**Background**

Contractors who clean solar farms and large roofs need a machine that works on the glass while the operator stands beside the array. We want a radio-controlled, battery-powered tracked robot that brushes solar panels with water. Two people carry it from a van and set it on the modules. Customers already have water hoses and 24 V equipment.

**Goals**

- Clean a strip at least 1.0 m wide, and at least 1,200 m² per hour of straight driving.
- Work on modules tilted up to 15 degrees, over steps of 15 mm between modules and clamps that stand 15 mm proud.
- Run three hours on a charge, at 24 V and a mean 220 W.
- Use no more than 350 litres of water an hour at 3 bar.
- Stop before either axle passes an edge, forwards or backwards, on wet glass.
- A stop button on the machine cuts all drives, holds it on the slope and lets nothing restart by itself.

**Constraints**

- At most 45 kg, 1.5 m wide and 1.4 m long, without the hose.
- Mean pressure under the tracks: at most 6 kPa.
- The customer's hose is 10 mm inside and 14 mm outside. It drags with up to 50 N and may see 6 bar.
- Outdoor and wet use in full sun, with glass up to 60 °C.
- 200 machines a year. Build cost: 3,000 euros, with no more than 5,000 euros of tooling made for our own parts.
- We are a small equipment builder with fabrication, welding and machining. Local suppliers offer castings, forgings, mouldings, extrusions, printed parts, rubber, springs, coatings and circuit boards.

# The design

**What the slope and the hose ask for**

I plan for 40 kg, or 392 N. A 15 degree slope pulls back with 102 N and the hose with 50 N. With about 30 N for brush drag and rolling, each track needs 91 N. A turn adds more: at a friction of 0.6, the tracks resist with 0.6 × 392 × 0.68 / 4 = 40 N m. Over 522 mm between tracks that is 77 N, so the outer track needs about 168 N.

The other cases are a brush driven against an obstacle, a hand leaning on the guard with 100 N, and a track that tightens in the sun.

**One brush ahead, the battery behind**

Two rollers, front and rear, would clean twice in a pass. A second head adds 9 kg, which makes 49, and brings the length to about 1.53 m. Both break the limits. One roller with 1,150 mm of bristles gives the strip and some overlap.

The head hangs ahead of the tracks and the battery sits at the rear, 650 mm behind the front axle. I estimate the centre of mass at 200 mm behind that axle.

**Tracks wide enough for the glass**

The belts are toothed, T10 × 1,760, with a grooved rubber tread. At 680 mm between axles, a 50 mm belt with a fifth of its tread lost to grooves would press with 392 / (2 × 680 × 50 × 0.8) = 7.2 kPa. At 80 mm it is 4.5 kPa. Three rollers on each side, 100 mm apart, carry the belt between its wheels.

Forty teeth move the robot 400 mm a turn, so 100 r/min gives 40 m/min. The pitch radius is 63.7 mm: 91 N takes 5.8 N m and the turn 10.7. The bought 52 mm gearmotors give 8 N m continuously and 15 at the peak. They are 165 mm long, so two fit end to end across a tub 384 mm wide inside. Their brakes hold 0.5 N m before a 30:1 reduction, about 15 N m at the wheel, where the slope and hose need 4.8.

**A belt that tightens in the sun**

The chassis and wheels grow more than the belt's steel cords. I estimate 45 N more pull on the axles for each degree, so 500 N set at 30 °C becomes 1,850 N at 60 °C. On a wheel carried by the gearmotor alone, that force acts 49 mm beyond the shoulder where the shaft narrows to 12 mm, and would stress it there to about 530 MPa. So each drive wheel also has a stub axle in a flange bearing on an outer rail. The belt's middle is 69 mm from the gearmotor's face and that bearing 119 mm, so the bearing takes 69/119 of the pull, 1,070 N. The gearmotor's own bearings keep 780 N, which its supplier must confirm. The rear wheel's axle slides in slots; two screws draw it back and nuts lock it.

**Wheels without moulds**

Wheels and rollers are acetal, which suits water and weighs half as much as aluminium. Moulding would use up the tooling money, and the wheel's rim, up to 12.7 mm thick, would sink as it cools. They are turned from bar, and a stock module 3 gear hob, shifted outward, cuts gaps that fit a T10 belt.

**Sheet for everything large**

The tub, rails, head frame and cover are laser-cut and folded 5052 aluminium. Castings would need patterns and machining; sheet needs no pattern, only a few reamed or drilled holes, and can change between batches. Tub and rails are 3 mm, the cover 1.5 mm. Welded groups are powder coated after welding. The tub's underside is 18 mm above the glass, and the lowest studs under the spring shelves 17 mm.

**A head that rests lightly**

The head's weight gives about 15 N m about its pivot. Left free, it would press the bristles down with 15 / 0.223 = 67 N; at a friction of 0.5 the brush would need 2.3 N m just to rub. Two springs of 1.9 N/mm, compressed by 35 mm and 74 mm from the pivot, carry 9.8 N m. About 23 N remains on the bristles, and rubbing takes 0.8 N m.

The brush can rise 75 mm and sink 27 mm before rubber buffers meet. It also sinks by itself as the bristles wear.

**Turning the brush inside 1.5 m**

A gearmotor in line with the brush, outside its end plate, would make the robot 1.55 m wide. I put it above and behind the brush, under a hood, with a 1:1 toothed belt. The motor gives 3 N m at 430 r/min and 6 N m at the peak. At a pitch radius of 20.7 mm the belt pulls 145 N, or 290 at the peak. The spindle has its own two bearings, so that pull stays out of the brush.

To change the brush, the user undoes four screws at the idle end, slides the brush 17 mm off its hexagon and lowers it. Belt and motor stay in place.

**Keeping the hose off the tracks**

A hose fixed to the tub would be run over in the first turn. A bought rotary union carries a half-inch pipe that swings freely, with its end about 290 mm above the glass. The drag of 50 N at 530 mm gives 26.5 N m; the thread root's section modulus is about 440 mm³, so the stress is 60 MPa.

Water passes a solenoid valve and a 12 mm tube to a spray bar with four nozzles. At 1.2 l/min each, they use 288 l/h at 3 bar.

**Electrics that may get wet**

The union rises through an open hole in the cover, so the tub will take in water. It has four 8 mm drains, and every electric unit in it is sealed, with sealed plugs. The battery holds 25.9 V × 30 Ah = 777 Wh. The stop button breaks the supply of the contactor and the valve; the contactor holds itself in, so only the start button brings it back. Cables run above the units and through two sockets in the front wall to the head.

**Building and service**

The tub is welded and coated first. Then come the gearmotors, wheels, belts and rails, then the electrics, the swivel, the finished head and the cover, and last the battery, hatch and hose arm. The battery lifts out through a latched hatch. The hose arm must be swung aside before the hatch opens.

Bare rails give two people no safe hold. So each rail has two bought bow handles, 106 and 344 mm behind the front axle, with the centre of mass between them. They are screwed on from the rail's inner side before it goes on the robot, and leave 36 mm for the fingers beyond its flanges.

**Check against the brief**

- Strip: met, 1,150 mm. Rate: met, 1.15 × 20 × 60 = 1,380 m²/h at the controller's limit of 20 m/min.
- Slope: met for torque and brakes. Climbing needs a tread friction of about 0.5 on wet glass. Missed for turns uphill: even at 0.6 one track can pull only about 114 N, not the 168 of a turn uphill. Both are to be tested. Tracks short enough to turn there would exceed 6 kPa, so I ask the buyer whether turning on a level stand, with the hose slack, will do. A ramp must ease the way onto it: in a sharp bend of 15 degrees the stand rises 123 × tan 15° = 33 mm beneath the studs, and they strike. Whether the edge sensors accept the ramp, and whether the robot can correct its course uphill, is to be tested.
- Steps and clamps: each cleared by itself, with about 17 mm of clearance and 27 mm of downward float, while the treads are new: 17 − 15 = 2 mm of wear brings the studs down to a clamp. Missed where a clamp stands on the raised side of a step: at 30 mm it strikes the studs under the spring shelves, which hang ahead of the tracks. Whatever hangs that low beyond the axles must be raised clear of it, the tub's ends included, and with the rear end the battery and hatch. The head springs and their buffers must be worked out anew. Beyond 12 mm, wear of the bristles leaves less float than a step needs. When the tracks rock nose down over a clamp, the studs sink to about 7 mm above the glass; nose up, the brush would have to drop 30 mm and may leave the glass for a moment. Both are to be tested. On the raised side of a step a clamp asks for 2 × 30 − 15 = 45 mm, so there the brush does leave the glass. If it could sink 45 + 12 = 57 mm, its arms, 45 mm above the glass, would drop below the array's edge and catch it in reverse; so the manual asks for a second pass from the opposite direction, to brush what was skipped.
- Running time: met by calculation with a new battery, 777 / 220 = 3.5 h. Aged to 80% of its capacity, it gives only 2.8 h, so the manual has it replaced at 660 / 777 = 85%, when a full charge lasts just three hours.
- Water: met, 288 l/h. The 6 bar: union and valve are rated at 10; the joints are to be pressure-tested.
- Edges: to be tested. From 20 m/min I estimate 130 mm to stop. The controller allows no more: from 40 it would take at least 260. The front sensors lead their axle by 156 mm, but the rear ones by only 102, so it holds all reversing to 10 m/min. Nothing watches for a sideways slide. An eye on the tub must take a safety line from above the array; its load, and how it stays taut and clear of tracks, brush and hose, have to be worked out.
- Stop button: met by the circuit for cutting the drives and preventing a restart. Holding on the slope also needs a tread friction of (102 + 50) / 379 = 0.40 on wet glass; to be tested.
- Mass: 40 kg by estimate, against 45, but not shown until the parts' weights are summed. Width: met, 1,344 mm. Length: met, about 1,220 mm.
- Track pressure: met as a mean, 4.5 kPa, or 4.8 with the hose's weight. It is higher under each roller.
- Heat: the wheels' bearing seats aren't shown to hold at 60 °C. Expansion takes about 32 × 40 × 0.0001 = 0.13 mm of their 0.16 mm interference, and creep and tolerance may take the rest, so a firmer seat, such as a metal sleeve screwed to the wheel, must be worked out. Belt tension has no spring, so it must be set at working temperature and again in cold weather. That, and the heat of the battery and drivers under the cover, are to be tested.
- Wet use: the electric units are sealed and the tub drains; to be tested.
- Hose: met for fit, with a tail for a 10 mm bore. Its 50 N gives 60 MPa in the arm, a quarter of the yield strength; fatigue at the thread's notch isn't shown and has to be calculated.
- Cost: not costed, so neither the 3,000 euros nor the 5,000 for tooling is shown; both need quotes for 200 machines a year. Folded sheet, turned wheels and bought drives serve it, as does the lack of moulds.

Other weak spots remain. Lifted by its handles, the robot hangs on the rails' fixings: on each side, 196 N at 178 mm from the tub makes 35 N m. The front spacer stands only 15 mm from the centre of mass, so without the axles it would bear nearly all of that, at about 220 MPa, and would yield at twice the weight. The axles share it, but the tub's 3 mm wall bends around the spacers' ends. How the load divides, also among the M6 screws, must be calculated, and the spacers and wall strengthened if they fall short. A lift at twice the weight is to be tested. The nozzles stand only about 42 mm from the bristles, so their fans can't meet, and the brush is wetted unevenly; more and smaller nozzles, within 350 l/h, or a bar further off must cure that. The hose arm is no handle: 200 N at its end brings the thread root to about 240 MPa, near yield. Pointed ahead, the arm touches the feed tube if the brush rises by about 30 mm, as it does on a clamp above a step; the tube must be led clear or the arm raised. The guard under a hand's 100 N and the head against an obstacle still lack a strength calculation.

Open points, not yet in the model below:

- Needed before release: safety line, ground clearance, bearing seats, even wetting, the feed tube's path, the missing strength, mass and cost sums, the buyer's answer on turning.

design.py (build123d, millimetres) builds the pieces and their assembly, and ends with product, the parts list, where each made piece names the folder of its shop programs. Its other words: bodies: what moves as one, the first standing still; joins: how the copies of a body hold; joints: a tree, each at 0 in the pose drawn; stops: copies that meet at the end of a range; couples: gears, screws, belts and cables; followers: pushed along until they touch; rolls: how it runs on the floor; springs: their two ends; cables: drawn only; order: each copy with the way it comes from, and how far; show: about six seconds of the product at work; along: threaded on before the wire is fixed; bends: pressed aside as the other moves; yearly: how many are made in a year; spec: the ratings, loads, sizes and flows of such a product; drives: what moves each axis; tolerances: datums, sizes and fits that matter, by piece. Part 1 of 4:

FILE: design.py
"""Tracked solar panel cleaning robot: two rubber tracks, a floating roller brush with a spray bar, and a hose swivel.

Origin on the glass under the middle of the front axle; +x points aft, and -y is the robot's left.
Pieces of the tub, the cover and the head frame are dimensioned from that datum; the others from their own axis.
"""
import math

from build123d import *


SIDES = LEFT, RIGHT = -1, 1
X, Y, Z = (1, 0, 0), (0, 1, 0), (0, 0, 1)
AFT, AHEAD, UP, DOWN = X, (-1, 0, 0), Z, (0, 0, -1)

# ---------------------------------------------------------------- stock and standards
PLATE_T, FRAME_T, SKIN_T, GUARD_T = 4, 3, 1.5, 1.2  # these are bent with an inside radius of one thickness
CLEAR = {3: 3.4, 4: 4.5, 5: 5.5, 6: 6.6, 8: 8.4}
PITCH = {3: 0.5, 4: 0.7, 5: 0.8, 6: 1, 8: 1.25}
CLINCH = {4: (5.4, 7.9, 2), 5: (6.4, 8.7, 2), 6: (8.7, 11, 4)}  # hole, body, height
G18, G12 = (9.728, 0.907), (20.955, 1.814)  # ISO 228 pipe threads
M12, M14, M16, M18, M20, M22 = (12, 1.5), (14, 1.5), (16, 1), (18, 1), (20, 1.5), (22, 1.5)
B6000, B6001, B6002, B2200 = (10, 26, 8), (12, 28, 8), (15, 32, 9), (10, 30, 14)  # ISO 15 ball bearings; the last aligns itself
TIGHT, TIGHT_IN_PLASTIC, RUNNING = 0.006, 0.08, 0.04  # on the diameter; the seat of a ring that turns under its load lies in the middle of k5
SLIDING, END_PLAY = 0.01, 0.4  # a ring that stands still slides into place: g6 on an axle, H7 in a housing
TIGHT_ON_ALUMINIUM = 0.01  # m6: a steel ring stays fast on an aluminium journal down to -20 C
TIGHT_IN_ACETAL = 0.16  # the wheels grip their bearings up to 70 C, at 0.6% strain
WASHER_4, WASHER_8, END_WASHER = (4.3, 9, 0.8), (8.4, 16, 1.6), (5.3, 15, 2)  # ISO 7089, and DIN 7349
CLIP_8, CLIP_12 = (8, 16, 1), (12, 23, 1.3)  # DIN 6799: groove, outside, thickness

# ---------------------------------------------------------------- tracks
AXLE_Z, WHEELBASE = 71, 680
TRACK_Y, TRACK_W = 261, 80
TRACK_IN, TRACK_OUT = TRACK_Y - TRACK_W / 2, TRACK_Y + TRACK_W / 2
TEETH, TOOTH_PITCH, TOOTH_H = 40, 10, 2.5  # T10 to DIN 7721
MODULE, SHIFT, BACKLASH = 3, 1, 1.1  # the stock hob that leaves a T10 gap
WHEEL_D, RIM_BORE = 125.45, 100
TREAD_GROOVES, TREAD_GROOVE_W, TREAD_DEPTH = 120, 3, 3
GUIDE_OFFSET, GUIDE_W, GUIDE_H = 27, 6, 4
GUIDE_GROOVE_W, GUIDE_GROOVE_D, ROLLER_GROOVE_W = 7, 116, 9  # the wheels guide the belt, and the rollers clear its strip
WEB_FROM, WEB_TO, WHEEL_BORE, WHEEL_PCD = 44, 58, 30, 52
SPOKES, SPOKE_W, IDLER_HUB_D, WINDOW_R = 4, 10, 46, 6
MID_X = 344  # middle of the rails, rollers and spacers
ROLLER_D, ROLLER_W, ROLLER_PITCH = 70, 62, 100
ROLLER_Z = AXLE_Z - WHEEL_D / 2 + TOOTH_H + ROLLER_D / 2
ROLLER_IN = TRACK_OUT - ROLLER_W
ROLLER_XS = [MID_X + k * ROLLER_PITCH for k in (-1, 0, 1)]
RAIL_Y, RAIL_H, RAIL_FLANGE, RAIL_FROM, RAIL_TO, RAIL_NOSE = 318, 50, 13, -8, 715, -34
RAIL_SLOT, RAIL_SLOT_PITCH = (66, 20), 88
SPACER_D = 12
SPACERS = [(MID_X + k * 129, AXLE_Z + 9) for k in SIDES]
ROLLER_PLATE_SCREWS = [(MID_X + k * 67, AXLE_Z - 10) for k in SIDES]
HANDLE_XS, HANDLE_HOLES, HANDLE_D, HANDLE_H, HANDLE_R, HANDLE_TAP = (106, MID_X), 120, 12, 52, 16, 15  # the centre of mass lies between the two
HANDLE_SCREWS = [(x + k * HANDLE_HOLES / 2, AXLE_Z + 9) for x in HANDLE_XS for k in SIDES]
FLANGE_BEARING_HOLES, FLANGE_EAR_T, FLANGE_BEARING_H, COLLAR_SET_SCREW = 53, 6, 12, 14.5  # two-bolt flange unit for a 15 mm shaft
TENSION_TRAVEL, TENSION_FROM, TENSION_TO = 6, 655, 722
TRACK_SLACK = 14  # with the rail off, the idler slides so far ahead that the guide strips pass over both wheels
TENSION_SCREWS = [(x, AXLE_Z + k * 10) for x in (662, 700) for k in SIDES]
DRAW_INNER_Y, DRAW_OUTER_Y = 206, 309.5  # each draw screw pulls 250 N on the track; then the axle nuts lock it at 8 N m

# ---------------------------------------------------------------- track gearmotors
MOTOR_D, MOTOR_L, MOTOR_PCD, MOTOR_PILOT_D, MOTOR_PILOT_H = 52, 165, 40, 28, 5
SHAFT_D, SHAFT_L, NECK_D, SHAFT_TAP = 12, 48, 15, 14  # the seal runs on the neck, and the hub seats on its shoulder
KEY_W, KEY_L, KEY_Y, KEY_SEAT, KEYWAY_TO = 4, 22, 226, 3.5, 7.8  # DIN 6885
SEAL, SEAL_HOUSING_H = (NECK_D, 24, 7), 11  # DIN 3760
HUB_Y, HUB_D, HUB_FLANGE_D, HUB_FLANGE_T = 212, 28, 66, 11
STUB_D, STUB_PILOT_D, STUB_FLANGE_T = 15, 16, 5
STUB_CONE_D, STUB_CONE_H = 36, 4  # a cone spreads the track's pull from the journal into the flange

# ---------------------------------------------------------------- tub, cover and hatch
TUB_Y, TUB_Z, TUB_TOP, TUB_FRONT, TUB_REAR = 195, 18, 122, -30, 753
FLOOR_Z, TUB_IN, WALL_REAR = TUB_Z + FRAME_T, TUB_Y - FRAME_T, TUB_REAR + FRAME_T
ANGLE_W, ANGLE_H, ANGLE_L = 14, 19, 760
WALL_TOP, WALL_FLANGE, WALL_FLANGE_Y, GASKET_T = 147.8, 20, 172, 4  # the cover squeezes the foam to 2.7
COVER_Z, COVER_TOP_Y, COVER_Y, COVER_KNEE_Z, SKIRT_Z, SKIRT_GAP = 152, 180, 207, 109, 88, 0.1
COVER_FRONT, COVER_REAR = TUB_FRONT - WASHER_4[2] - SKIN_T, WALL_REAR + SKIRT_GAP + SKIN_T  # none to two shims in front take up the lengths
COVER_SCREW_Y, COVER_SCREW_Z, COVER_SLOT_Y, NOTCH_TOP, NOTCH_W = 120, 94, 172, 128, 92
HATCH_FRONT, HATCH_Y, HATCH_Z, HATCH_SKIRT_Z = 550, 181, 175, 153
BAY_X, BAY, COAMING_GAP, COAMING_TOP, LINER_T = 650, (164, 310), 4, 169.5, 6  # the hatch squeezes the foam to 4
OPENING_W, HAND_ROOM = 228, (-64, 16)  # the opening leads the battery in, and widens over its plug and the fuses; a pack turned round lands on the deck
HINGE_Y, HINGE_W, HINGE_HOLES, HINGE_R, HATCH_OPENS = 110, 40, 24, 3, 110
HINGE_X, HINGE_Z, HINGE_LOW_Z, HINGE_HIGH_Z = COVER_REAR + HINGE_R, 152.5, 131, 163
LATCH_X, LATCH_Z, LATCH_OPENS, LOOP_SWINGS, LEVER_L = 524, 165.5, 120, 200, 30  # the lever's pin
LOOP_PIN, LOOP_HOOK, LOOP_WIRE, LOOP_Y = (511, 157), (555, 181), 2.5, 8.5  # shut, the loop pulls 1.2 mm past the lever's pin
LATCH_RIVETS = [(LATCH_X + x, 0) for x in (-17, 9)]  # in line with the pull; the first lies under the lever, where the loop lifts the base
KEEPER_RIVETS = [(LOOP_HOOK[0] + 21, k * 5) for k in SIDES]
VENT = (683, -130)
SOCKET_Y, SOCKET_Z, BULKHEAD_Z = 27, 109, 55

# ---------------------------------------------------------------- electrics
DRIVER_X, DRIVER_YS, DRIVER_HOLES, FOOT_T = 240, (-110, 0, 110), 112, 3
BOX_X, BOX, BOX_WALL, BOX_CORNER, BOX_GASKET_T, BOX_POST = 410, (110, 160, 50), 6, 15, 2, 1.4
BOX_EARS = [(a * 35, b * 90) for a in SIDES for b in SIDES]
LID_SCREWS = [(a * (BOX[0] - BOX_CORNER) / 2, b * (BOX[1] - BOX_CORNER) / 2) for a in SIDES for b in SIDES]
PORT_YS, PORT_Z = (-52, -26, 0, 26, 52), 32
BOARD, BOARD_Z, BOARD_PLUG_X = (84, 124, 1.6), 9, 27
BOARD_HOLES = [(a * 37, b * 57) for a in SIDES for b in (-1, 0, 1)]
GEAR_X, GEAR_HOLES, CONTACTOR_Y = 535, 68, -110  # contactor and distribution block
FUSE_X, FUSE_Y = 626, 148  # the main fuse on the right and the control fuse on the left, both under the hatch
BATTERY, TRAY_PLAY, TRAY_Y, TRAY_H = (146, 210, 146), 0.5, 134, 18
TRAY_FLARE, TRAY_FLARE_ANGLE = 11, 30  # the flares reach further out than the opening lets the battery stray
TRAY_HOLES = [(a * 55, b * 122) for a in SIDES for b in SIDES]
SWITCH_Y, SWITCH_Z, SWITCH_DEPTH = 130, 58, 38
START_Y, START_Z, ANTENNA_Z = -80, 72, 66
SENSOR_REACH, SENSOR_TAB_Z, SENSOR_HOLE = 26, 60, 18.5  # the sensors look down on the glass from beyond their blind zone of 20, with nothing in between
TAIL_SENSOR_X, TAIL_SENSOR_Y, TAIL_TAB_Z, TAIL_PORT_Y = 782, 230, 34, 166  # behind each track
DRAINS = [(x, k * 165) for x in (60, 738) for k in SIDES]  # what runs in beside the swivel drains off: each electric unit in the tub is sealed, and so is each plug
TIE_HOLE, TIE_H, TUB_TIE_X, HEAD_TIE_Y, HEAD_TIE_Z = 5, 13, 90, 105, 84

# ---------------------------------------------------------------- water
SWIVEL_X, SWIVEL_HOLE, SWIVEL_D, SWIVEL_FROM, SWIVEL_TO = 104, 54, 42, 160, 203
ELBOW_D, ELBOW_TOP, ARM_Z, ARM_FROM, ARM_SWING = 28, 250, 234, 24, -8
ARM_ROOT, ARM_BEND_R, ARM_RISE, ARM_L = 40, 100, 7, 465  # the arm rises, so that it swings 56 mm clear of the guard and 40 of the feed tube
ARM_D, ARM_WALL, ARM_THREAD, ARM_ENGAGED = 21.3, 3.7, 16, 14  # 1/2 inch pipe, schedule 80
BRIDGE_Z, BRIDGE_W, BRIDGE_Y, BRIDGE_FOOT, BRIDGE_WINDOW = 141, 90, 64, 32, (50, 28, 76)  # the window: width, from, to
BRIDGE_T, BRIDGE_R = 5, 8
BRIDGE_HOLES = [(a * 33, b * (BRIDGE_Y + 22)) for a in SIDES for b in SIDES]
BOSS_D, BOSS_L, BOSS_BORE, BOSS_TAP, BOSS_FLANGE_D, BOSS_FLANGE_T, BOSS_PCD = 34, 36, 19.15, 16, 70, 9, 58
VALVE_TOP, VALVE_DROP, VALVE_LIFT = BRIDGE_Z - BOSS_L, 22, 4
PIPE_D, PIPE_WALL, PIPE_TAP = 20, 4, 13
BAR_X, BAR_Z, BAR_L, INLET_ANGLE, NOZZLE_PITCH = -386, 125, 1172, 165, 290  # the jets run level, 15 mm deep into the bristles
NOZZLE_YS = [(k - 1.5) * NOZZLE_PITCH for k in range(4)]
HOSE_D, HOSE_FROM, HOSE_L, TUBE_D = 14, 18, 30, 12

# ---------------------------------------------------------------- brush head
PIVOT_X, PIVOT_Z, FLOAT_DOWN, FLOAT_UP = -58, 48, -10, 20
STOP_R, STOP_ANGLE, SLEEVE_D, SLEEVE_L, SLEEVE_PILOT_L, BUSH_D = 27, 72, 14, 7.5, 2.8, 16
# Two springs carry two thirds of the head, and its bristles the rest, about 22 N: so it follows the glass up and down, and sinks as they wear.
SPRING_X, SPRING_Y, SPRING_D, SPRING_WIRE, SPRING_COILS, SPRING_FREE = -132, 177, 24, 2, 7, 94  # 1.9 N/mm
BUFFER_D, BUFFER_TIP_D, BUFFER_H, BUFFER_STUD = 18, 12, 25, 12  # a pair guides each spring, and meets at -7 deg, before an arm can touch the glass
LUG_FRONT, LUG_NOSE_TOP, LUG_BOTTOM, LUG_TOP, LUG_FLANGE, SHELF_W = -74, 58, 26, 100, (-58, -36, 167), 32
LINK_Y, LINK_LIP_END, LINK_LIP_Y = TUB_Y + 2.5, -110, 165
BRUSH_X, BRUSH_Z, BRUSH_D, BRISTLE_L, CORE_D, CORE_WALL, CORE_L = -281, 70, 140, 1150, 50, 3, 1180
CORE_BORE, CORE_BORE_L, CORE_PIN_D, CORE_PIN_IN = 44.5, 26, 6, 9  # the brush comes with the ends of its core bored to H8
BEAM_X, BEAM_H, BEAM_FLANGE, BEAM_Y = -204, 50, 20, 641
BEAM_LOW, BEAM_HIGH = BRUSH_Z - BEAM_H / 2, BRUSH_Z + BEAM_H / 2
BACK_X = BEAM_X + BEAM_FLANGE + SKIN_T
ARM_NOSE_X, ARM_FLANGE = -304, 14
HOUSING_D, HOUSING_H, HOUSING_LIP, HOUSING_PCD = 46, 15, 24, 38
ARM_SLOT = 18  # with its idle housing unscrewed, the brush slides off its spindle and drops out through this slot
SPINDLE_HEX, SPINDLE_HEX_L, SOCKET_PLAY = 17, 16, 0.3  # the hexagon drives the brush, and lets it lean by a degree
SOCKET_SLIDE = 2  # the idle bearing locates the brush, and the hexagon takes up so much of the frame's length either way
DRIVE_Y = BEAM_Y + PLATE_T
DRIVE_BOLTS, DRIVE_PINS, DRIVE_PIN_D = [(-174, 58), (-124, 58)], [(-192, 70), (-142, 71)], 5  # the pins locate the drive plate
BELT_CENTRES, BELT_ANGLE, PULLEY_TEETH, PULLEY_PITCH, PULLEY_D, BELT_W = 160, 23, 26, 5, 40.2, 15  # 450-5MGT-15: it pulls 145 N, and 290 at the peak
PULLEY_Y, PULLEY_L = DRIVE_Y + 8, 26
BRUSH_MOTOR_PCD, BRUSH_MOTOR_PILOT, BRUSH_MOTOR_L, MOTOR_SLOT = 52, 32, 242, 3
NOSE_R, CROWN_R, CROWN_REACH, CROWN_ANGLE = 26, 60, 142, 25
BELT_COVER_R, BELT_COVER_H = 36, 33
STANDOFFS = (55, 108)  # along the belt
HOOD_FRONT, HOOD_REAR, HOOD_TOP, HOOD_L = -169, -95, 170, 270
GUARD_REAR, GUARD_FRONT, GUARD_KNEE_Z, GUARD_TILT, GUARD_L = -178, -362, 169, 14, 1260
GUARD_SCREW_X, GUARD_STUD_X = -268, -325
STRAP_Y, STRAP_W, STRAP_LEAN, STRAP_LIP, SADDLE_HOLES = 178, 34, 19, 14, 42
POST, POST_SCREWS = (15, 8, 65), (21, 55)
POST_X = BEAM_X + BEAM_FLANGE - POST[0] / 2
NOSE_SENSOR_X, NOSE_SENSOR_Y = BACK_X + SENSOR_REACH, 330


# ================================================================ helpers
def polar(r, angle, about=(0, 0)):
    return about[0] + r * math.cos(math.radians(angle)), about[1] + r * math.sin(math.radians(angle))


def bolt_circle(pcd, angles=(45, 135, 225, 315)):
    return [polar(pcd / 2, a) for a in angles]


def across(y):
    """The upright plane at y, drawn in x and z; its normal is -y."""
    return Plane.XZ.offset(-y)


def on(x, y, z, way=UP, turn=None):
    """A place whose z axis points along way."""
    return Plane((x, y, z), x_dir=turn or (Y if abs(way[0]) > 0.9 else X), z_dir=way).location


def outward(side, x, y, z, angle=0):
    c, s = polar(1, angle)
    return on(x, side * y, z, (0, side, 0), (c, 0, s))


def inward(side, x, y, z):
    return on(x, side * y, z, (0, -side, 0))


def outline(points):
    """A polygon; a third number rounds that corner."""
    area = sum(a[0] * b[1] - b[0] * a[1] for a, b in zip(points, [*points[1:], points[0]]))
    with BuildSketch() as sketch:
        Polygon(*[p[:2] for p in points[:: 1 if area > 0 else -1]], align=None)
        for x, y, r in [p for p in points if len(p) > 2]:
            fillet(sketch.vertices().sort_by_distance((x, y, 0))[0], r)
    return sketch.sketch


def bent(points, t, r=None):
    """The section of a bent sheet that lies to the left of the line through the points; r is the inside radius."""
    r = r or t
    ways = [(Vector(b) - Vector(a)).normalized() for a, b in zip(points, points[1:])]
    near, far = [], []
    for point, a, b in zip(points, [ways[0], *ways], [*ways, ways[-1]]):
        other = Vector(point) + Vector(-a.Y - b.Y, a.X + b.X) * (t / (1 + a.dot(b)))
        turn = a.cross(b).Z
        radii = [(), ()] if abs(turn) < 1e-9 else [(r + t,), (r,)] if turn > 0 else [(r,), (r + t,)]
        near.append((*point, *radii[0]))
        far.append((other.X, other.Y, *radii[1]))
    return outline(near + far[::-1])


def chamfered(points):
    """A lathe profile of (radius, z); a third number chamfers that corner."""
    result = []
    for before, point, after in zip([points[-1], *points], points, [*points[1:], points[0]]):
        if len(point) == 2:
            result.append(point)
            continue
        for other in (before, after):
            share = point[2] / math.dist(point[:2], other[:2])
            result.append((point[0] + (other[0] - point[0]) * share, point[1] + (other[1] - point[1]) * share))
    return result


def turned(points):
    return Plane.XZ * outline(chamfered(points))


def discs(points, d):
    with BuildSketch() as sketch:
        with Locations(*points):
            Circle(d / 2)
    return sketch.sketch


def hexagon(across_flats):
    with BuildSketch() as sketch:
        RegularPolygon(across_flats / 2, 6, major_radius=False)
    return sketch.sketch


def oblong(x0, x1, y0, y1, r=0):
    return outline([(x, y, r) if r else (x, y) for x, y in ((x0, y0), (x1, y0), (x1, y1), (x0, y1))])


def egg(r0, r1, length):
    """Two circles, length apart along x, and their common tangents."""
    lean = 90 + math.degrees(math.asin((r1 - r0) / length))
    with BuildSketch() as sketch:
        with BuildLine():
            small = ThreePointArc(polar(r0, lean), (-r0, 0), polar(r0, -lean))
            large = ThreePointArc(polar(r1, -lean, (length, 0)), (length + r1, 0), polar(r1, lean, (length, 0)))
            Line(small @ 1, large @ 0)
            Line(large @ 1, small @ 0)
        make_face()
    return sketch.sketch


def round_belt(length, pitch_r, count, r):
    """Evenly spaced places round two wheels, at radius r, with y pointing outward."""
    arc, places = math.pi * pitch_r, []
    for k in range(count):
        half, s = divmod(k * 2 * (length + arc) / count + 1e-9, length + arc)
        place = Pos(min(s, length), 0) * Rot(Z=-math.degrees(max(s - length, 0) / pitch_r)) * Pos(0, r)
        places.append(Pos(length, 0) * Rot(Z=180) * place if half else place)
    return places


def rod(d, start, end):
    """A round bar or bore between two points."""
    return Solid.make_cylinder(d / 2, math.dist(start, end), Plane(start, z_dir=Vector(end) - Vector(start)))


def folded_pan(section, front, rear):
    """A thin sheet bent to a section (y, z from right to left), with a flange folded down at each end to close it."""
    t, top = SKIN_T, max(z for _, z in section)
    half = max(y for y, z in section if z == top) - 2 * t - 2
    ends = [(y, z) for y, z in section if z < top]
    (y0, z0), (y1, _) = ends[len(ends) // 2 - 1], section[len(ends) // 2]
    shoulder = top - 2 * t - 1.5
    wing = y0 + (y1 - y0) * (shoulder - z0) / (top - z0)
    corner = [(wing, shoulder), (half, shoulder), (half, top - 2 * t)]
    face = ends[: len(ends) // 2] + corner + [(-y, z) for y, z in corner[::-1]] + ends[len(ends) // 2 :]
    with BuildPart() as pan:
        extrude(Plane.YZ.offset(front + t + 0.2) * bent(section, t), amount=rear - front - 2 * t - 0.4)
        for x, way in ((front, 1), (rear, -1)):
            extrude(Plane.XY.offset(top) * oblong(x, x + way * 4 * t, -half - 1.5, half + 1.5), amount=-t, mode=Mode.SUBTRACT)
            extrude(Plane.XZ * bent([(x + way * 6 * t, top), (x, top), (x, top - 4 * t)][::way], t), amount=half, both=True)
            extrude(Plane.YZ.offset(x) * outline(face), amount=way * t)
    return pan.part


# ---------------------------------------------------------------- places that follow from the sizes
STOP_PIN = polar(STOP_R, STOP_ANGLE, (PIVOT_X, PIVOT_Z))
HEAD_PINS = [(PIVOT_X, PIVOT_Z), STOP_PIN]
BRUSH_MOTOR = polar(BELT_CENTRES, BELT_ANGLE, (BRUSH_X, BRUSH_Z))
MOTOR_SCREWS = [(x, AXLE_Z + z) for x, z in bolt_circle(MOTOR_PCD)]
BRUSH_MOTOR_SCREWS = [(BRUSH_MOTOR[0] + x, BRUSH_MOTOR[1] + z) for x, z in bolt_circle(BRUSH_MOTOR_PCD)]
HOUSING_HOLES = bolt_circle(HOUSING_PCD, (30, 150, 210, 330))
HOUSING_SCREWS = [(BRUSH_X + x, BRUSH_Z + z) for x, z in HOUSING_HOLES]
STANDOFF_PLACES = [polar(s, BELT_ANGLE, (BRUSH_X, BRUSH_Z)) for s in STANDOFFS]
HINGE_SCREW_YS = [a * HINGE_Y + b * HINGE_HOLES / 2 for a in SIDES for b in SIDES]
BRIDGE_STUDS = [(SWIVEL_X + x, y) for x, y in BRIDGE_HOLES]
TRAY_STUDS = [(BAY_X + x, y) for x, y in TRAY_HOLES]
GEAR_STUDS = (
    [(DRIVER_X + k * DRIVER_HOLES / 2, y) for y in DRIVER_YS for k in SIDES]
    + [(BOX_X + x, y) for x, y in BOX_EARS]
    + [(FUSE_X + k * GEAR_HOLES / 2, s * FUSE_Y) for s in SIDES for k in SIDES]
    + [(GEAR_X, y + k * GEAR_HOLES / 2) for y in (CONTACTOR_Y, 0) for k in SIDES]
)
FLOOR_STUDS = GEAR_STUDS + TRAY_STUDS
SHELF_TOP, LIP_UNDER = LUG_BOTTOM + FRAME_T, BEAM_HIGH - FRAME_T - PLATE_T  # the seats of the head's springs
SPRING_L = LIP_UNDER - SHELF_TOP
SENSOR_OUTLET_Z = 20  # above its tab
TAIL_PORT_Z = TAIL_TAB_Z + FRAME_T + SENSOR_OUTLET_Z
GUARD_SLOPE = math.tan(math.radians(GUARD_TILT))
GUARD_UP = (math.sin(math.radians(GUARD_TILT)), 0, math.cos(math.radians(GUARD_TILT)))
LEG_UP = (math.sin(math.radians(STRAP_LEAN)), 0, math.cos(math.radians(STRAP_LEAN)))
LEG_OUT = (-LEG_UP[2], 0, LEG_UP[0])
# The front face of a strap's leg, where the spray bar lies on it: x across the robot, y up the leg.
LEG = Plane(Vector(BAR_X, 0, BAR_Z) - Vector(LEG_OUT) * PIPE_D / 2, x_dir=(0, -1, 0), z_dir=LEG_OUT)


def guard_top(x):
    return GUARD_KNEE_Z + (GUARD_REAR - x) * GUARD_SLOPE


def guard_under(x):
    return guard_top(x) - GUARD_T / GUARD_UP[2]


def on_guard(x, y):
    return on(x, y, guard_top(x), GUARD_UP, Y)


# ================================================================ chassis
def make_tub():
    flange_from, flange_to, flange_y = LUG_FLANGE
    neck = LUG_TOP - 2 * FRAME_T
    shelf_from, shelf_to, shelf_root = SPRING_X - SHELF_W / 2, SPRING_X + SHELF_W / 2, LUG_BOTTOM + 2 * FRAME_T + 2
    nose = [(LUG_FRONT, LUG_BOTTOM, 20), (shelf_to, shelf_root), (shelf_from, shelf_root), (shelf_from, LUG_NOSE_TOP, 10), (LUG_FRONT, LUG_NOSE_TOP, 5)]  # it carries a spring on its shelf
    lug = [(TUB_FRONT, LUG_BOTTOM), *nose, (LUG_FRONT, 82, 10), (flange_from, neck - 2), (flange_from, neck),
           (flange_to, neck), (flange_to, SKIRT_Z - 2), (TUB_FRONT, SKIRT_Z - 2)]
    with BuildPart() as tub:
        extrude(Plane.YZ.offset(TUB_FRONT) * bent([(-TUB_Y, TUB_TOP), (-TUB_Y, TUB_Z), (TUB_Y, TUB_Z), (TUB_Y, TUB_TOP)], FRAME_T), amount=TUB_REAR - TUB_FRONT)
        for side in SIDES:  # lugs for the brush head
            extrude(across(side * TUB_Y) * outline(lug), amount=side * FRAME_T)
            lip = [(side * TUB_Y, neck - 2), (side * TUB_Y, LUG_TOP), (side * flange_y, LUG_TOP)][::side]
            extrude(Plane.YZ.offset(flange_from) * bent(lip, FRAME_T), amount=flange_to - flange_from)
            shelf = [(side * (SPRING_Y - SPRING_D / 2 - 2), LUG_BOTTOM), (side * TUB_Y, LUG_BOTTOM), (side * TUB_Y, shelf_root + 2)][::side]
            extrude(Plane.YZ.offset(shelf_from) * bent(shelf, FRAME_T), amount=SHELF_W)
        extrude(Plane.XY.offset(LUG_BOTTOM) * discs([(SPRING_X, s * SPRING_Y) for s in SIDES], CLEAR[5]), amount=FRAME_T, mode=Mode.SUBTRACT)
        with BuildSketch(Plane.XZ):
            add(discs([(0, AXLE_Z)], MOTOR_PILOT_D + 0.3))
            add(discs(MOTOR_SCREWS, CLEAR[5]))
            add(discs(SPACERS + [(x, ROLLER_Z) for x in ROLLER_XS], CLEAR[6]))
            add(discs([(PIVOT_X, PIVOT_Z)], BUSH_D))
            with Locations((WHEELBASE + (TENSION_TRAVEL - TRACK_SLACK) / 2, AXLE_Z)):
                SlotCenterToCenter(TENSION_TRAVEL + TRACK_SLACK, CLEAR[8])
            play = 0.5  # the ends of the curved slot are the head's end stops
            short = math.degrees(play / STOP_R)
            with BuildLine(mode=Mode.PRIVATE):
                sweep_of_pin = CenterArc((PIVOT_X, PIVOT_Z), STOP_R, STOP_ANGLE - FLOAT_UP + short, FLOAT_UP - FLOAT_DOWN - 2 * short)
            SlotArc(sweep_of_pin, SLEEVE_D + 2 * play)
        extrude(amount=TUB_Y, both=True, mode=Mode.SUBTRACT)
        with BuildSketch(Plane.XY.offset(TUB_Z)):
            add(discs(FLOOR_STUDS, 4))
            add(discs(BRIDGE_STUDS, 5))
            add(discs(DRAINS, 8))
        extrude(amount=FRAME_T, mode=Mode.SUBTRACT)
    return tub.part


def make_side_angle():
    """Stiffens the tub's lower edge, and narrows the gap to the track."""
    with BuildPart() as angle:
        extrude(Plane.YZ * bent([(0, ANGLE_H), (0, 0), (ANGLE_W, 0)], SKIN_T), amount=ANGLE_L / 2, both=True)
    return angle.part


def wall_outline(half, bottom, r):
    """The right half of an end wall, from its foot to the root of its top flange."""
    root = WALL_TOP - 2 * FRAME_T
    return [(half, bottom, r), (half, TUB_TOP), (WALL_FLANGE_Y + 8, root - 2), (WALL_FLANGE_Y, root - 2), (WALL_FLANGE_Y, root)]


def mirrored(half):
    return half + [(-p[0], *p[1:]) for p in half[::-1]]


def make_front_wall():
    with BuildPart() as wall:
        with BuildSketch(Plane.YZ.offset(TUB_FRONT)):
            add(outline(mirrored(wall_outline(TUB_IN, FLOOR_Z, FRAME_T + 0.5))))
            add(discs([(-SOCKET_Y, SOCKET_Z), (SOCKET_Y, SOCKET_Z), (0, BULKHEAD_Z)], 20.5), mode=Mode.SUBTRACT)
            add(discs([(k * COVER_SCREW_Y, COVER_SCREW_Z) for k in SIDES], CLINCH[4][0]), mode=Mode.SUBTRACT)
        extrude(amount=FRAME_T)
        extrude(Plane.XZ * bent([(TUB_FRONT + WALL_FLANGE, WALL_TOP), (TUB_FRONT, WALL_TOP), (TUB_FRONT, WALL_TOP - 8)], FRAME_T), amount=WALL_FLANGE_Y, both=True)
    return wall.part


def make_rear_wall():
    foot, *upper = wall_outline(TUB_Y, TUB_Z, 2 * FRAME_T)
    ear = [(TUB_Y, TUB_Z + 10), (DRAW_INNER_Y + 9, AXLE_Z - 22, 4), (DRAW_INNER_Y + 9, SKIRT_Z - 2, 4), (TUB_Y, SKIRT_Z - 2)]  # for the inner draw screw
    with BuildPart() as wall:
        with BuildSketch(Plane.YZ.offset(TUB_REAR)):
            add(outline(mirrored([foot, *ear, *upper])))
            add(discs([(k * DRAW_INNER_Y, AXLE_Z) for k in SIDES], CLEAR[5]), mode=Mode.SUBTRACT)
            add(discs([(k * SWITCH_Y, SWITCH_Z) for k in SIDES], 22.5), mode=Mode.SUBTRACT)
            add(discs([(START_Y, START_Z)], 16.5), mode=Mode.SUBTRACT)
            add(discs([(0, ANTENNA_Z), *[(k * TAIL_PORT_Y, TAIL_PORT_Z) for k in SIDES]], 12.5), mode=Mode.SUBTRACT)
            add(discs([(y, HINGE_LOW_Z) for y in HINGE_SCREW_YS], CLINCH[4][0]), mode=Mode.SUBTRACT)
        extrude(amount=FRAME_T)
        extrude(Plane.XZ * bent([(WALL_REAR, WALL_TOP - 8), (WALL_REAR, WALL_TOP), (WALL_REAR - WALL_FLANGE, WALL_TOP)], FRAME_T), amount=WALL_FLANGE_Y, both=True)
    return wall.part


GASKET = (WALL_FLANGE - 2 * FRAME_T, 2 * WALL_FLANGE_Y, 2)


def make_cover_gasket():  # the cover rests on it, and it keeps spray from running in over an end wall
    with BuildPart() as gasket:
        with BuildSketch():
            RectangleRounded(*GASKET)
        extrude(amount=GASKET_T)
    return gasket.part


SIDE_GASKET, SIDE_GASKET_T = (TUB_REAR - TUB_FRONT - FRAME_T - 2, 12, 2), 2.5
SHOULDER_WAY = Vector(0, COVER_TOP_Y - COVER_Y, COVER_Z - COVER_KNEE_Z).normalized()
SHOULDER_IN = Vector(0, -SHOULDER_WAY.Z, SHOULDER_WAY.Y)


def make_side_gasket():  # under the cover's shoulder, where the edge of the tub's side wall squeezes it by 30%
    with BuildPart() as gasket:
        with BuildSketch():
            RectangleRounded(*SIDE_GASKET)
        extrude(amount=SIDE_GASKET_T)
    return gasket.part


def make_cover():
    with BuildPart() as cover:
        add(folded_pan(mirrored([(COVER_Y, SKIRT_Z), (COVER_Y, COVER_KNEE_Z), (COVER_TOP_Y, COVER_Z)]), COVER_FRONT, COVER_REAR))
        with BuildSketch(Plane.XY.offset(COVER_Z)):
            add(discs([(SWIVEL_X, 0)], SWIVEL_HOLE))
            add(discs(LATCH_RIVETS, 3.1))
            with Locations((BAY_X, 0)):
                RectangleRounded(BAY[0], OPENING_W, 5)
                add(oblong(*HAND_ROOM, -BAY[1] / 2, BAY[1] / 2, 5))
        extrude(amount=-SKIN_T, mode=Mode.SUBTRACT)
        with BuildSketch(Plane.YZ.offset(COVER_FRONT)):  # the front drops over the sockets and its two screws
            add(oblong(-NOTCH_W / 2, NOTCH_W / 2, 0, NOTCH_TOP, 8))
            for y, top in ((COVER_SCREW_Y, COVER_SCREW_Z + 3), (COVER_SLOT_Y, NOTCH_TOP)):
                with Locations([(k * y, SKIRT_Z) for k in SIDES]):
                    SlotOverall(2 * (top - SKIRT_Z), 4.8, rotation=90)
        extrude(amount=SKIN_T, mode=Mode.SUBTRACT)
        extrude(Plane.YZ.offset(COVER_REAR) * discs([(y, HINGE_LOW_Z) for y in HINGE_SCREW_YS], 5), amount=-SKIN_T, mode=Mode.SUBTRACT)
        extrude(Plane.XZ * discs([(0, AXLE_Z)], MOTOR_D + 4), amount=COVER_Y, both=True, mode=Mode.SUBTRACT)  # clears the seal housings
    return cover.part


def make_coaming():  # half of the upstand round the battery opening
    x, y = (size / 2 + COAMING_GAP for size in BAY)
    with BuildPart() as coaming:
        extrude(bent([(x, -y + SKIN_T), (x, y), (-x, y)], SKIN_T), amount=COAMING_TOP - COVER_Z)
    return coaming.part


def make_hatch():
    with BuildPart() as hatch:
        add(folded_pan(mirrored([(HATCH_Y, HATCH_SKIRT_Z), (HATCH_Y, HATCH_Z)]), HATCH_FRONT, COVER_REAR))
        with BuildSketch(Plane.XY.offset(HATCH_Z)):
            add(discs(KEEPER_RIVETS, 3.1))
            add(discs([VENT], 12.5))
        extrude(amount=-SKIN_T, mode=Mode.SUBTRACT)
        extrude(Plane.YZ.offset(COVER_REAR) * discs([(y, HINGE_HIGH_Z) for y in HINGE_SCREW_YS], CLINCH[4][0]), amount=-SKIN_T, mode=Mode.SUBTRACT)
    return hatch.part


LINER, LINER_BAND, LINER_BAR = (BAY[0] + 24, BAY[1] + 24, 5), 16, 10
LINER_WINDOWS = [(k * LINER_BAR / 2, k * (LINER[0] / 2 - LINER_BAND), LINER_BAND - LINER[1] / 2, LINER[1] / 2 - LINER_BAND, 3) for k in SIDES]


def make_hatch_liner():  # its rim seals on the coaming, and its middle bar, squeezed by 1 mm, holds the battery down
    with BuildPart() as liner:
        with BuildSketch():
            RectangleRounded(*LINER)
            for window in LINER_WINDOWS:
                add(oblong(*window), mode=Mode.SUBTRACT)
        extrude(amount=LINER_T)
    return liner.part


def make_swivel_bracket():  # it bears 200 N up or down at the end of the arm
    h, foot, (window_w, *window) = BRIDGE_Z - FLOOR_Z, BRIDGE_Y + BRIDGE_FOOT, BRIDGE_WINDOW
    with BuildPart() as bracket:
        extrude(Plane.YZ * bent(mirrored([(foot, BRIDGE_T), (BRIDGE_Y, BRIDGE_T), (BRIDGE_Y, h)]), BRIDGE_T, BRIDGE_R), amount=BRIDGE_W / 2, both=True)
        with BuildSketch():
            Circle(BOSS_D / 2 + 0.25)
            add(discs(bolt_circle(BOSS_PCD), CLEAR[5]))
            add(discs(BRIDGE_HOLES, 6))
        extrude(amount=h, mode=Mode.SUBTRACT)
        with BuildSketch(Plane.XZ):
            add(oblong(-window_w / 2, window_w / 2, *window, 10))
            add(discs([(TUB_TIE_X - SWIVEL_X, SOCKET_Z - FLOOR_Z)], TIE_HOLE))
        extrude(amount=BRIDGE_Y, both=True, mode=Mode.SUBTRACT)
    return bracket.part


BOSS_OUTSIDE = [(BOSS_D / 2, -BOSS_L, 0.5), (BOSS_D / 2, -BRIDGE_T - BOSS_FLANGE_T), (BOSS_FLANGE_D / 2, -BRIDGE_T - BOSS_FLANGE_T, 0.5), (BOSS_FLANGE_D / 2, -BRIDGE_T, 0.5),
                (BOSS_D / 2, -BRIDGE_T), (BOSS_D / 2, 0, 0.5)]


def make_swivel_boss():  # takes the union from above and the valve from below, and spreads the arm's leverage into the bracket
    with BuildPart() as boss:
        revolve(turned([(0, -BOSS_L), *BOSS_OUTSIDE, (0, 0)]))
        extrude(discs([(0, 0)], BOSS_BORE), amount=-BOSS_L, mode=Mode.SUBTRACT)
        for z in (0, BOSS_TAP - BOSS_L):
            extrude(Plane.XY.offset(z) * discs([(0, 0)], G12[0]), amount=-BOSS_TAP, mode=Mode.SUBTRACT)  # G1/2
        extrude(discs(bolt_circle(BOSS_PCD), 5), amount=-BOSS_L, mode=Mode.SUBTRACT)  # M5
    return boss.part


def make_battery_tray():
    x, y = (size / 2 + TRAY_PLAY + SKIN_T for size in BATTERY[:2])
    wall, tab, flat, relief, ledge = y - 12, 35, x - 2 * SKIN_T, 2, 18
    flared = lambda half: mirrored([(-half - TRAY_FLARE, TRAY_H + TRAY_FLARE / math.tan(math.radians(TRAY_FLARE_ANGLE))), (-half, TRAY_H), (-half, 0)])
    with BuildPart() as tray:
        with BuildSketch():
            RectangleRounded(2 * (flat - relief), 2 * TRAY_Y, 4)
            for side in SIDES:
                add(oblong(-tab - relief, tab + relief, side * (y - 2 * SKIN_T - relief), side * TRAY_Y), mode=Mode.SUBTRACT)
            add(discs(TRAY_HOLES, 5), mode=Mode.SUBTRACT)
        extrude(amount=SKIN_T)
        extrude(Plane.XZ * bent(flared(x), SKIN_T), amount=wall, both=True)
        extrude(Plane.YZ * bent(flared(y), SKIN_T), amount=tab, both=True)
        extrude(oblong(ledge - x, x - ledge, ledge - y, y - ledge, 10), amount=SKIN_T, mode=Mode.SUBTRACT)
    return tray.part


def make_tail_tab():  # reaches out from the rear wall to behind a track; the left one is turned over
    root, r = TAIL_PORT_Y - 6, 16
    x, y = TAIL_SENSOR_X, TAIL_SENSOR_Y
    with BuildPart() as tab:
        with BuildSketch():
            add(outline([(WALL_REAR, root), (x + r, y - 2 * r, 10), (x + r, y + r, r - 1), (x - r, y + r, r - 1), (x - r, TUB_Y, 6), (WALL_REAR, TUB_Y)]))
            add(discs([(x, y)], SENSOR_HOLE), mode=Mode.SUBTRACT)
        extrude(amount=FRAME_T / 2, both=True)
    return tab.part


# ================================================================ running gear
def make_rail(side):
    """Origin on the front axle, in the web's inner face; the flanges point outward."""
    flat, slot_xs = RAIL_H / 2 - 2 * FRAME_T, [*HANDLE_XS, *[MID_X + k * RAIL_SLOT_PITCH for k in (2, 3)]]
    below = lambda points: [(x, z - AXLE_Z) for x, z in points]
    with BuildPart() as rail:
        section = [(RAIL_FLANGE, RAIL_H / 2), (0, RAIL_H / 2), (0, -RAIL_H / 2), (RAIL_FLANGE, -RAIL_H / 2)]
        extrude(Plane.YZ.offset(RAIL_FROM) * bent(section, FRAME_T), amount=RAIL_TO - RAIL_FROM)
        with BuildSketch(Plane.XZ):
            SlotCenterPoint((0, 0), (RAIL_NOSE + flat - 1, 0), 2 * flat - 2)
        extrude(amount=-FRAME_T)
        with BuildSketch(Plane.XZ):
            Circle(9)
            add(discs([(k * FLANGE_BEARING_HOLES / 2, 0) for k in SIDES], CLEAR[5]))
            with Locations([(x, 0) for x in slot_xs]):
                SlotOverall(*RAIL_SLOT)
            with Locations((WHEELBASE, 0)):
                SlotCenterToCenter(2 * TENSION_TRAVEL, CLEAR[8])
            add(discs(below(SPACERS), CLEAR[6]))
            add(discs(below(ROLLER_PLATE_SCREWS), CLEAR[4]))
            add(discs(below(HANDLE_SCREWS), CLEAR[6]))
            add(discs(below(TENSION_SCREWS), CLINCH[4][0]))
        extrude(amount=-FRAME_T, mode=Mode.SUBTRACT)
        if side == LEFT:
            mirror(about=Plane.XZ, mode=Mode.REPLACE)
    return rail.part


def make_left_rail():
    return make_rail(LEFT)


def make_right_rail():
    return make_rail(RIGHT)


def make_roller_plate():  # takes the outer ends of the roller axles
    ear_x, ear_z = ROLLER_PLATE_SCREWS[1][0] - MID_X, ROLLER_PLATE_SCREWS[1][1] - ROLLER_Z
    end = ROLLER_PITCH + 12
    with BuildPart() as plate:
        half = [(end, -11, 8), (end, 11, 8), (ear_x + 8, ear_z + 8, 5), (ear_x - 8, ear_z + 8, 5), (ear_x - 26, 11)]
        with BuildSketch(Plane.XZ):
            add(outline(mirrored(half)))
            add(discs([(x - MID_X, 0) for x in ROLLER_XS], ROLLER_TIP_D + 0.4), mode=Mode.SUBTRACT)
            add(discs([(k * ear_x, ear_z) for k in SIDES], CLINCH[4][0]), mode=Mode.SUBTRACT)
        extrude(amount=FRAME_T / 2, both=True)
    return plate.part


def make_tension_plate():
    """Origin on the rear axle, in the rail's outer face; z points outward."""
    end, web = TENSION_TO - WHEELBASE, RAIL_Y + FRAME_T
    with BuildPart() as plate:
        extrude(Plane.XZ * bent([(end, TRACK_OUT + 1.5 - web), (end, FRAME_T), (TENSION_FROM - WHEELBASE, FRAME_T)], FRAME_T), amount=18, both=True)
        with BuildSketch():
            SlotCenterToCenter(2 * TENSION_TRAVEL, CLEAR[8])
            add(discs([(x - WHEELBASE, z - AXLE_Z) for x, z in TENSION_SCREWS], CLEAR[4]))
        extrude(amount=FRAME_T, mode=Mode.SUBTRACT)
        extrude(Plane.YZ.offset(end) * discs([(0, DRAW_OUTER_Y - web)], CLEAR[5]), amount=-FRAME_T, mode=Mode.SUBTRACT)
    return plate.part


def tooth_gaps():
    """The gaps of a T10 pulley as the hob leaves them."""
    pitch_r = MODULE * TEETH / 2
    base_r, root_r, tip_r = pitch_r * math.cos(math.radians(20)), pitch_r - (1.25 - SHIFT) * MODULE, WHEEL_D / 2 + 0.5
    involute = lambda r: math.tan(math.acos(min(base_r / r, 1))) - math.acos(min(base_r / r, 1))
    half = lambda r: math.degrees((MODULE * (math.pi / 4 - SHIFT * math.tan(math.radians(20))) + BACKLASH / 2) / pitch_r + involute(r) - involute(pitch_r))
    radii = (root_r, (root_r + tip_r) / 2, tip_r)
    with BuildSketch() as gap:
        with BuildLine():
            upper, lower = (ThreePointArc(*[polar(r, k * half(r)) for r in radii]) for k in SIDES)
            ThreePointArc(upper @ 0, (root_r, 0), lower @ 0)
            Line(upper @ 1, lower @ 1)
        make_face()
    face = gap.face() if gap.face().normal_at().Z > 0 else -gap.face()
    return Sketch([Rot(Z=360 * k / TEETH) * face for k in range(TEETH)])


GUIDE_GROOVES = [TRACK_W / 2 + k * GUIDE_OFFSET - GUIDE_GROOVE_W / 2 for k in SIDES]
WHEEL_OUTSIDE = [(WHEEL_D / 2, 0, 0.5), (WHEEL_D / 2, TRACK_W, 0.5)]
DRIVE_WHEEL_INSIDE = [(RIM_BORE / 2, 0, 1), (RIM_BORE / 2, WEB_FROM), (WHEEL_BORE / 2, WEB_FROM, 0.5), (WHEEL_BORE / 2, WEB_TO, 0.5), (RIM_BORE / 2, WEB_TO), (RIM_BORE / 2, TRACK_W, 1)]


def bearing_bore(bearing, length):
    """A seat at each end, with a shoulder that touches the outer ring only."""
    _, d, w = bearing
    seat = (d - TIGHT_IN_ACETAL) / 2
    return [(seat, 0, 0.5), (seat, w), (d / 2 - 2.5, w), (d / 2 - 2.5, length - w), (seat, length - w), (seat, length, 0.5)]


def groove(d, z, width):
    return turned([(d / 2, z), (d / 2 + 10, z), (d / 2 + 10, z + width), (d / 2, z + width)])


def make_drive_wheel():
    with BuildPart() as wheel:
        revolve(turned(WHEEL_OUTSIDE + DRIVE_WHEEL_INSIDE[::-1]))
        for z in GUIDE_GROOVES:
            revolve(groove(GUIDE_GROOVE_D, z, GUIDE_GROOVE_W), mode=Mode.SUBTRACT)
        extrude(discs(bolt_circle(WHEEL_PCD), CLEAR[5]), amount=TRACK_W, mode=Mode.SUBTRACT)
        extrude(tooth_gaps(), amount=TRACK_W, mode=Mode.SUBTRACT)
    return wheel.part


IDLER_INSIDE = bearing_bore(B6002, TRACK_W)


def idler_window():
    with BuildSketch() as window:
        Circle(RIM_BORE / 2)
        Circle(IDLER_HUB_D / 2, mode=Mode.SUBTRACT)
        add(oblong(SPOKE_W / 2, RIM_BORE, SPOKE_W / 2, RIM_BORE), mode=Mode.INTERSECT)
        fillet(window.vertices(), WINDOW_R)
    return window.sketch


def make_idler_wheel():
    with BuildPart() as wheel:
        revolve(turned(WHEEL_OUTSIDE + IDLER_INSIDE[::-1]))
        for z in GUIDE_GROOVES:
            revolve(groove(GUIDE_GROOVE_D, z, GUIDE_GROOVE_W), mode=Mode.SUBTRACT)
        with BuildSketch():
            with PolarLocations(0, SPOKES):
                add(idler_window())
        extrude(amount=TRACK_W, mode=Mode.SUBTRACT)
        extrude(tooth_gaps(), amount=TRACK_W, mode=Mode.SUBTRACT)
    return wheel.part


ROLLER_OUTSIDE = [(ROLLER_D / 2, 0, 1), (ROLLER_D / 2, ROLLER_W, 1)]
ROLLER_INSIDE = bearing_bore(B6000, ROLLER_W)
ROLLER_GROOVE = (ROLLER_D - 5, TRACK_Y + GUIDE_OFFSET - ROLLER_GROOVE_W / 2 - ROLLER_IN, ROLLER_GROOVE_W)  # for the outer guide strip


def make_road_roller():
    with BuildPart() as roller:
        revolve(turned(ROLLER_OUTSIDE + ROLLER_INSIDE[::-1]))
        revolve(groove(*ROLLER_GROOVE), mode=Mode.SUBTRACT)
    return roller.part


def tapped(size, depth, z, way):
    """A blind tapped hole on the axis: the thread, the drilled hole beyond it and the drill's point."""
    core = (size - PITCH[size]) / 2
    deep = depth + 4 * PITCH[size]
    return turned([(0, z), (size / 2, z), (size / 2, z + way * depth), (core, z + way * depth), (core, z + way * deep), (0, z + way * (deep + 0.6 * core))])


ROLLER_TIP_D, ROLLER_SHOULDER, ROLLER_AXLE_L, AXLE_TAP = 9, ROLLER_IN - TUB_Y, RAIL_Y - TUB_Y - 0.5, 15
ROLLER_CLIP, ROLLER_SEAT, IDLER_SEAT = ROLLER_SHOULDER + ROLLER_W + END_PLAY, B6000[0] - SLIDING, B6002[0] - SLIDING
ROLLER_AXLE_OUTSIDE = [(7, 0, 0.5), (7, ROLLER_SHOULDER, 0.3), (ROLLER_SEAT / 2, ROLLER_SHOULDER), (ROLLER_SEAT / 2, ROLLER_CLIP + 3), (ROLLER_TIP_D / 2, ROLLER_CLIP + 5), (ROLLER_TIP_D / 2, ROLLER_AXLE_L, 0.5)]


def make_roller_axle():
    with BuildPart() as axle:
        revolve(turned([(0, 0), *ROLLER_AXLE_OUTSIDE, (0, ROLLER_AXLE_L)]))
        revolve(groove(CLIP_8[0], ROLLER_CLIP, CLIP_8[2] + 0.1), mode=Mode.SUBTRACT)
        revolve(tapped(6, AXLE_TAP, 0, 1), mode=Mode.SUBTRACT)
    return axle.part


SPAN, AXLE_END, RELIEF_D, RELIEF_W = RAIL_Y - TUB_Y, 18, 6.2, 2.65
IDLER_CLIPS = (TRACK_IN - TUB_Y - CLIP_12[2] - 0.2, TRACK_OUT - TUB_Y + END_PLAY - 0.2)
IDLER_AXLE_OUTSIDE = [(4, -AXLE_END, 0.8), (4, 0), (IDLER_SEAT / 2, 0, 0.5), (IDLER_SEAT / 2, SPAN, 0.5), (4, SPAN), (4, SPAN + AXLE_END, 0.8)]
DRAW_HOLES = (DRAW_INNER_Y - TUB_Y, DRAW_OUTER_Y - TUB_Y)

def make_idler_axle():
    with BuildPart() as axle:
        revolve(turned([(0, -AXLE_END), *IDLER_AXLE_OUTSIDE, (0, SPAN + AXLE_END)]))
        for z in IDLER_CLIPS:
            revolve(groove(CLIP_12[0], z, CLIP_12[2] + 0.2), mode=Mode.SUBTRACT)
        for z in (-RELIEF_W, SPAN):
            revolve(groove(RELIEF_D, z, RELIEF_W), mode=Mode.SUBTRACT)
        extrude(Plane.YZ * discs([(0, z) for z in DRAW_HOLES], 5), amount=B6002[0], both=True, mode=Mode.SUBTRACT)  # M5 for the draw screws
    return axle.part


SPACER_OUTSIDE = [(SPACER_D / 2, 0, 0.5), (SPACER_D / 2, SPAN, 0.5)]


def make_rail_spacer():
    with BuildPart() as spacer:
        revolve(turned([(0, 0), *SPACER_OUTSIDE, (0, SPAN)]))
        revolve(tapped(6, AXLE_TAP, 0, 1), mode=Mode.SUBTRACT)
        revolve(tapped(6, AXLE_TAP, SPAN, -1), mode=Mode.SUBTRACT)
    return spacer.part


HUB_FACE = TRACK_IN + WEB_FROM - HUB_Y
HUB_L, HUB_BORE_L = HUB_FACE + WEB_TO - WEB_FROM - 0.5, 30
HUB_OUTSIDE = [(HUB_D / 2, 0, 0.5), (HUB_D / 2, HUB_FACE - HUB_FLANGE_T), (HUB_FLANGE_D / 2, HUB_FACE - HUB_FLANGE_T, 0.5), (HUB_FLANGE_D / 2, HUB_FACE, 0.5),
               (WHEEL_BORE / 2 - 0.04, HUB_FACE), (WHEEL_BORE / 2 - 0.04, HUB_L, 0.5)]
HUB_INSIDE = [(SHAFT_D / 2 + 0.01, 0, 0.5), (SHAFT_D / 2 + 0.01, HUB_BORE_L), (STUB_PILOT_D / 2, HUB_BORE_L), (STUB_PILOT_D / 2, HUB_L, 0.5)]


def make_drive_hub():  # an end screw clamps it to the shaft's shoulder, which lines the wheel up with the idler
    with BuildPart() as hub:
        revolve(turned(HUB_OUTSIDE + HUB_INSIDE[::-1]))
        extrude(oblong(0, KEYWAY_TO, -KEY_W / 2, KEY_W / 2), amount=HUB_L, mode=Mode.SUBTRACT)
        extrude(discs(bolt_circle(WHEEL_PCD), 5), amount=HUB_L, mode=Mode.SUBTRACT)  # M5
    return hub.part


STUB_Y = TRACK_IN + WEB_TO
STUB_SHOULDER, STUB_L, STUB_PILOT_L = 19, RAIL_Y + 2 - STUB_Y, 8
STUB_OUTSIDE = [(STUB_PILOT_D / 2 - 0.02, -STUB_PILOT_L, 0.5), (STUB_PILOT_D / 2 - 0.02, 0), (HUB_FLANGE_D / 2, 0, 0.5), (HUB_FLANGE_D / 2, STUB_FLANGE_T, 0.5),
                (STUB_CONE_D / 2, STUB_FLANGE_T), (10, STUB_FLANGE_T + STUB_CONE_H), (10, STUB_SHOULDER, 0.5), ((STUB_D - RUNNING) / 2, STUB_SHOULDER), ((STUB_D - RUNNING) / 2, STUB_L, 1)]


def make_stub_axle():
    with BuildPart() as stub:
        revolve(turned([(0, -STUB_PILOT_L), *STUB_OUTSIDE, (0, STUB_L)]))
        extrude(discs(bolt_circle(WHEEL_PCD), CLEAR[5]), amount=STUB_FLANGE_T, mode=Mode.SUBTRACT)
    return stub.part


SEAL_FROM = MOTOR_PILOT_H - FRAME_T + 0.3
SEAL_HOUSING_OUTSIDE = [(MOTOR_D / 2, 0, 0.5), (MOTOR_D / 2, SEAL_HOUSING_H, 0.5)]
SEAL_HOUSING_INSIDE = [(MOTOR_PILOT_D / 2 + 0.02, 0, 0.5), (MOTOR_PILOT_D / 2 + 0.02, SEAL_FROM), (SEAL[1] / 2, SEAL_FROM, 0.5), (SEAL[1] / 2, SEAL_FROM + SEAL[2]), (NECK_D / 2 + 2, SEAL_FROM + SEAL[2]), (NECK_D / 2 + 2, SEAL_HOUSING_H)]


def make_seal_housing():
    with BuildPart() as housing:
        revolve(turned(SEAL_HOUSING_OUTSIDE + SEAL_HOUSING_INSIDE[::-1]))
        extrude(discs(bolt_circle(MOTOR_PCD), CLEAR[5]), amount=SEAL_HOUSING_H, mode=Mode.SUBTRACT)
    return housing.part


# ================================================================ brush head
def make_head_beam():
    rear = BEAM_X + BEAM_FLANGE
    with BuildPart() as beam:
        extrude(Plane.XZ * bent([(rear, BEAM_HIGH), (BEAM_X, BEAM_HIGH), (BEAM_X, BEAM_LOW), (rear, BEAM_LOW)], FRAME_T), amount=BEAM_Y, both=True)
    return beam.part


def make_beam_back():  # three of them close the channel to a box, against the brush motor's torque; the middle one spaces the links
    with BuildPart() as plate:
        with BuildSketch(Plane.YZ):
            Rectangle(2 * LINK_Y, BEAM_H - FRAME_T)
            add(discs([(k * HEAD_TIE_Y, HEAD_TIE_Z - BRUSH_Z) for k in SIDES], TIE_HOLE), mode=Mode.SUBTRACT)
        extrude(amount=-SKIN_T)
    return plate.part


def make_strap_post():
    with BuildPart() as post:
        extrude(oblong(-POST[0] / 2, POST[0] / 2, -POST[1] / 2, POST[1] / 2), amount=POST[2])
        extrude(Plane.XZ * discs([(0, z) for z in POST_SCREWS], 5), amount=POST[1], both=True, mode=Mode.SUBTRACT)  # M5
    return post.part


def make_beam_flange():
    rear = DRIVE_BOLTS[1][0] + 13
    with BuildPart() as flange:
        with BuildSketch(across(DRIVE_Y)):
            add(outline([(BEAM_X, BEAM_LOW), (rear - 9, BEAM_LOW, 6), (rear, BEAM_LOW + 9, 6), (rear, BRUSH_Z, 6), (BEAM_X + 32, BEAM_HIGH, 6), (BEAM_X, BEAM_HIGH)]))
            add(discs(DRIVE_BOLTS, CLEAR[6]), mode=Mode.SUBTRACT)
            add(discs(DRIVE_PINS, DRIVE_PIN_D), mode=Mode.SUBTRACT)
        extrude(amount=PLATE_T)
    return flange.part


def make_idle_arm():
    root, start = BEAM_HIGH - 2 * FRAME_T, ARM_NOSE_X + FRAME_T
    with BuildPart() as arm:
        with BuildSketch(across(-BEAM_Y)):
            add(discs([(ARM_NOSE_X, BRUSH_Z)], BEAM_H))
            add(oblong(ARM_NOSE_X, BEAM_X, root - 2, BEAM_HIGH), mode=Mode.SUBTRACT)  # bend relief
            add(oblong(ARM_NOSE_X, BEAM_X, BEAM_LOW, root - 2))
            with Locations((BRUSH_X, BEAM_LOW)):
                SlotCenterToCenter(BEAM_H, ARM_SLOT, rotation=90, mode=Mode.SUBTRACT)
            add(discs(HOUSING_SCREWS, CLINCH[4][0]), mode=Mode.SUBTRACT)
        extrude(amount=-FRAME_T)
        extrude(Plane.YZ.offset(start) * bent([(-BEAM_Y + ARM_FLANGE, BEAM_HIGH), (-BEAM_Y, BEAM_HIGH), (-BEAM_Y, root - 2)], FRAME_T), amount=BEAM_X - start)
    return arm.part


def make_link(side):
    web, low, high = BEAM_X + FRAME_T, BEAM_LOW + FRAME_T, BEAM_HIGH - FRAME_T
    lip_from, lip_to, lip_y = BACK_X, LINK_LIP_END, LINK_LIP_Y  # the lip is welded to the beam, as a gusset
    relief, heel = high - 2 * PLATE_T - 2, PIVOT_X + 20
    shape = [(web, low + 3), (web + 3, low), (BEAM_X + BEAM_FLANGE, low), (-76, 20, 10), (heel, 20, 6), (heel, 78, 6), (-55, 102, 3), (lip_to + PLATE_T, high),
             (lip_to + PLATE_T, relief), (lip_from - PLATE_T, relief), (lip_from - PLATE_T, high), (web + 3, high), (web, high - 3)]
    with BuildPart() as link:
        with BuildSketch(across(LINK_Y)):
            add(outline(shape))
            add(discs(HEAD_PINS, CLINCH[6][0]), mode=Mode.SUBTRACT)
        extrude(amount=-PLATE_T)
        extrude(Plane.YZ.offset(lip_from) * bent([(LINK_Y + PLATE_T, relief), (LINK_Y + PLATE_T, high), (lip_y, high)], PLATE_T), amount=lip_to - lip_from)
        extrude(Plane.XY.offset(high) * discs([(SPRING_X, SPRING_Y)], CLEAR[5]), amount=-PLATE_T, mode=Mode.SUBTRACT)
        if side == LEFT:
            mirror(about=Plane.XZ, mode=Mode.REPLACE)
    return link.part


def make_left_link():
    return make_link(LEFT)


def make_right_link():
    return make_link(RIGHT)
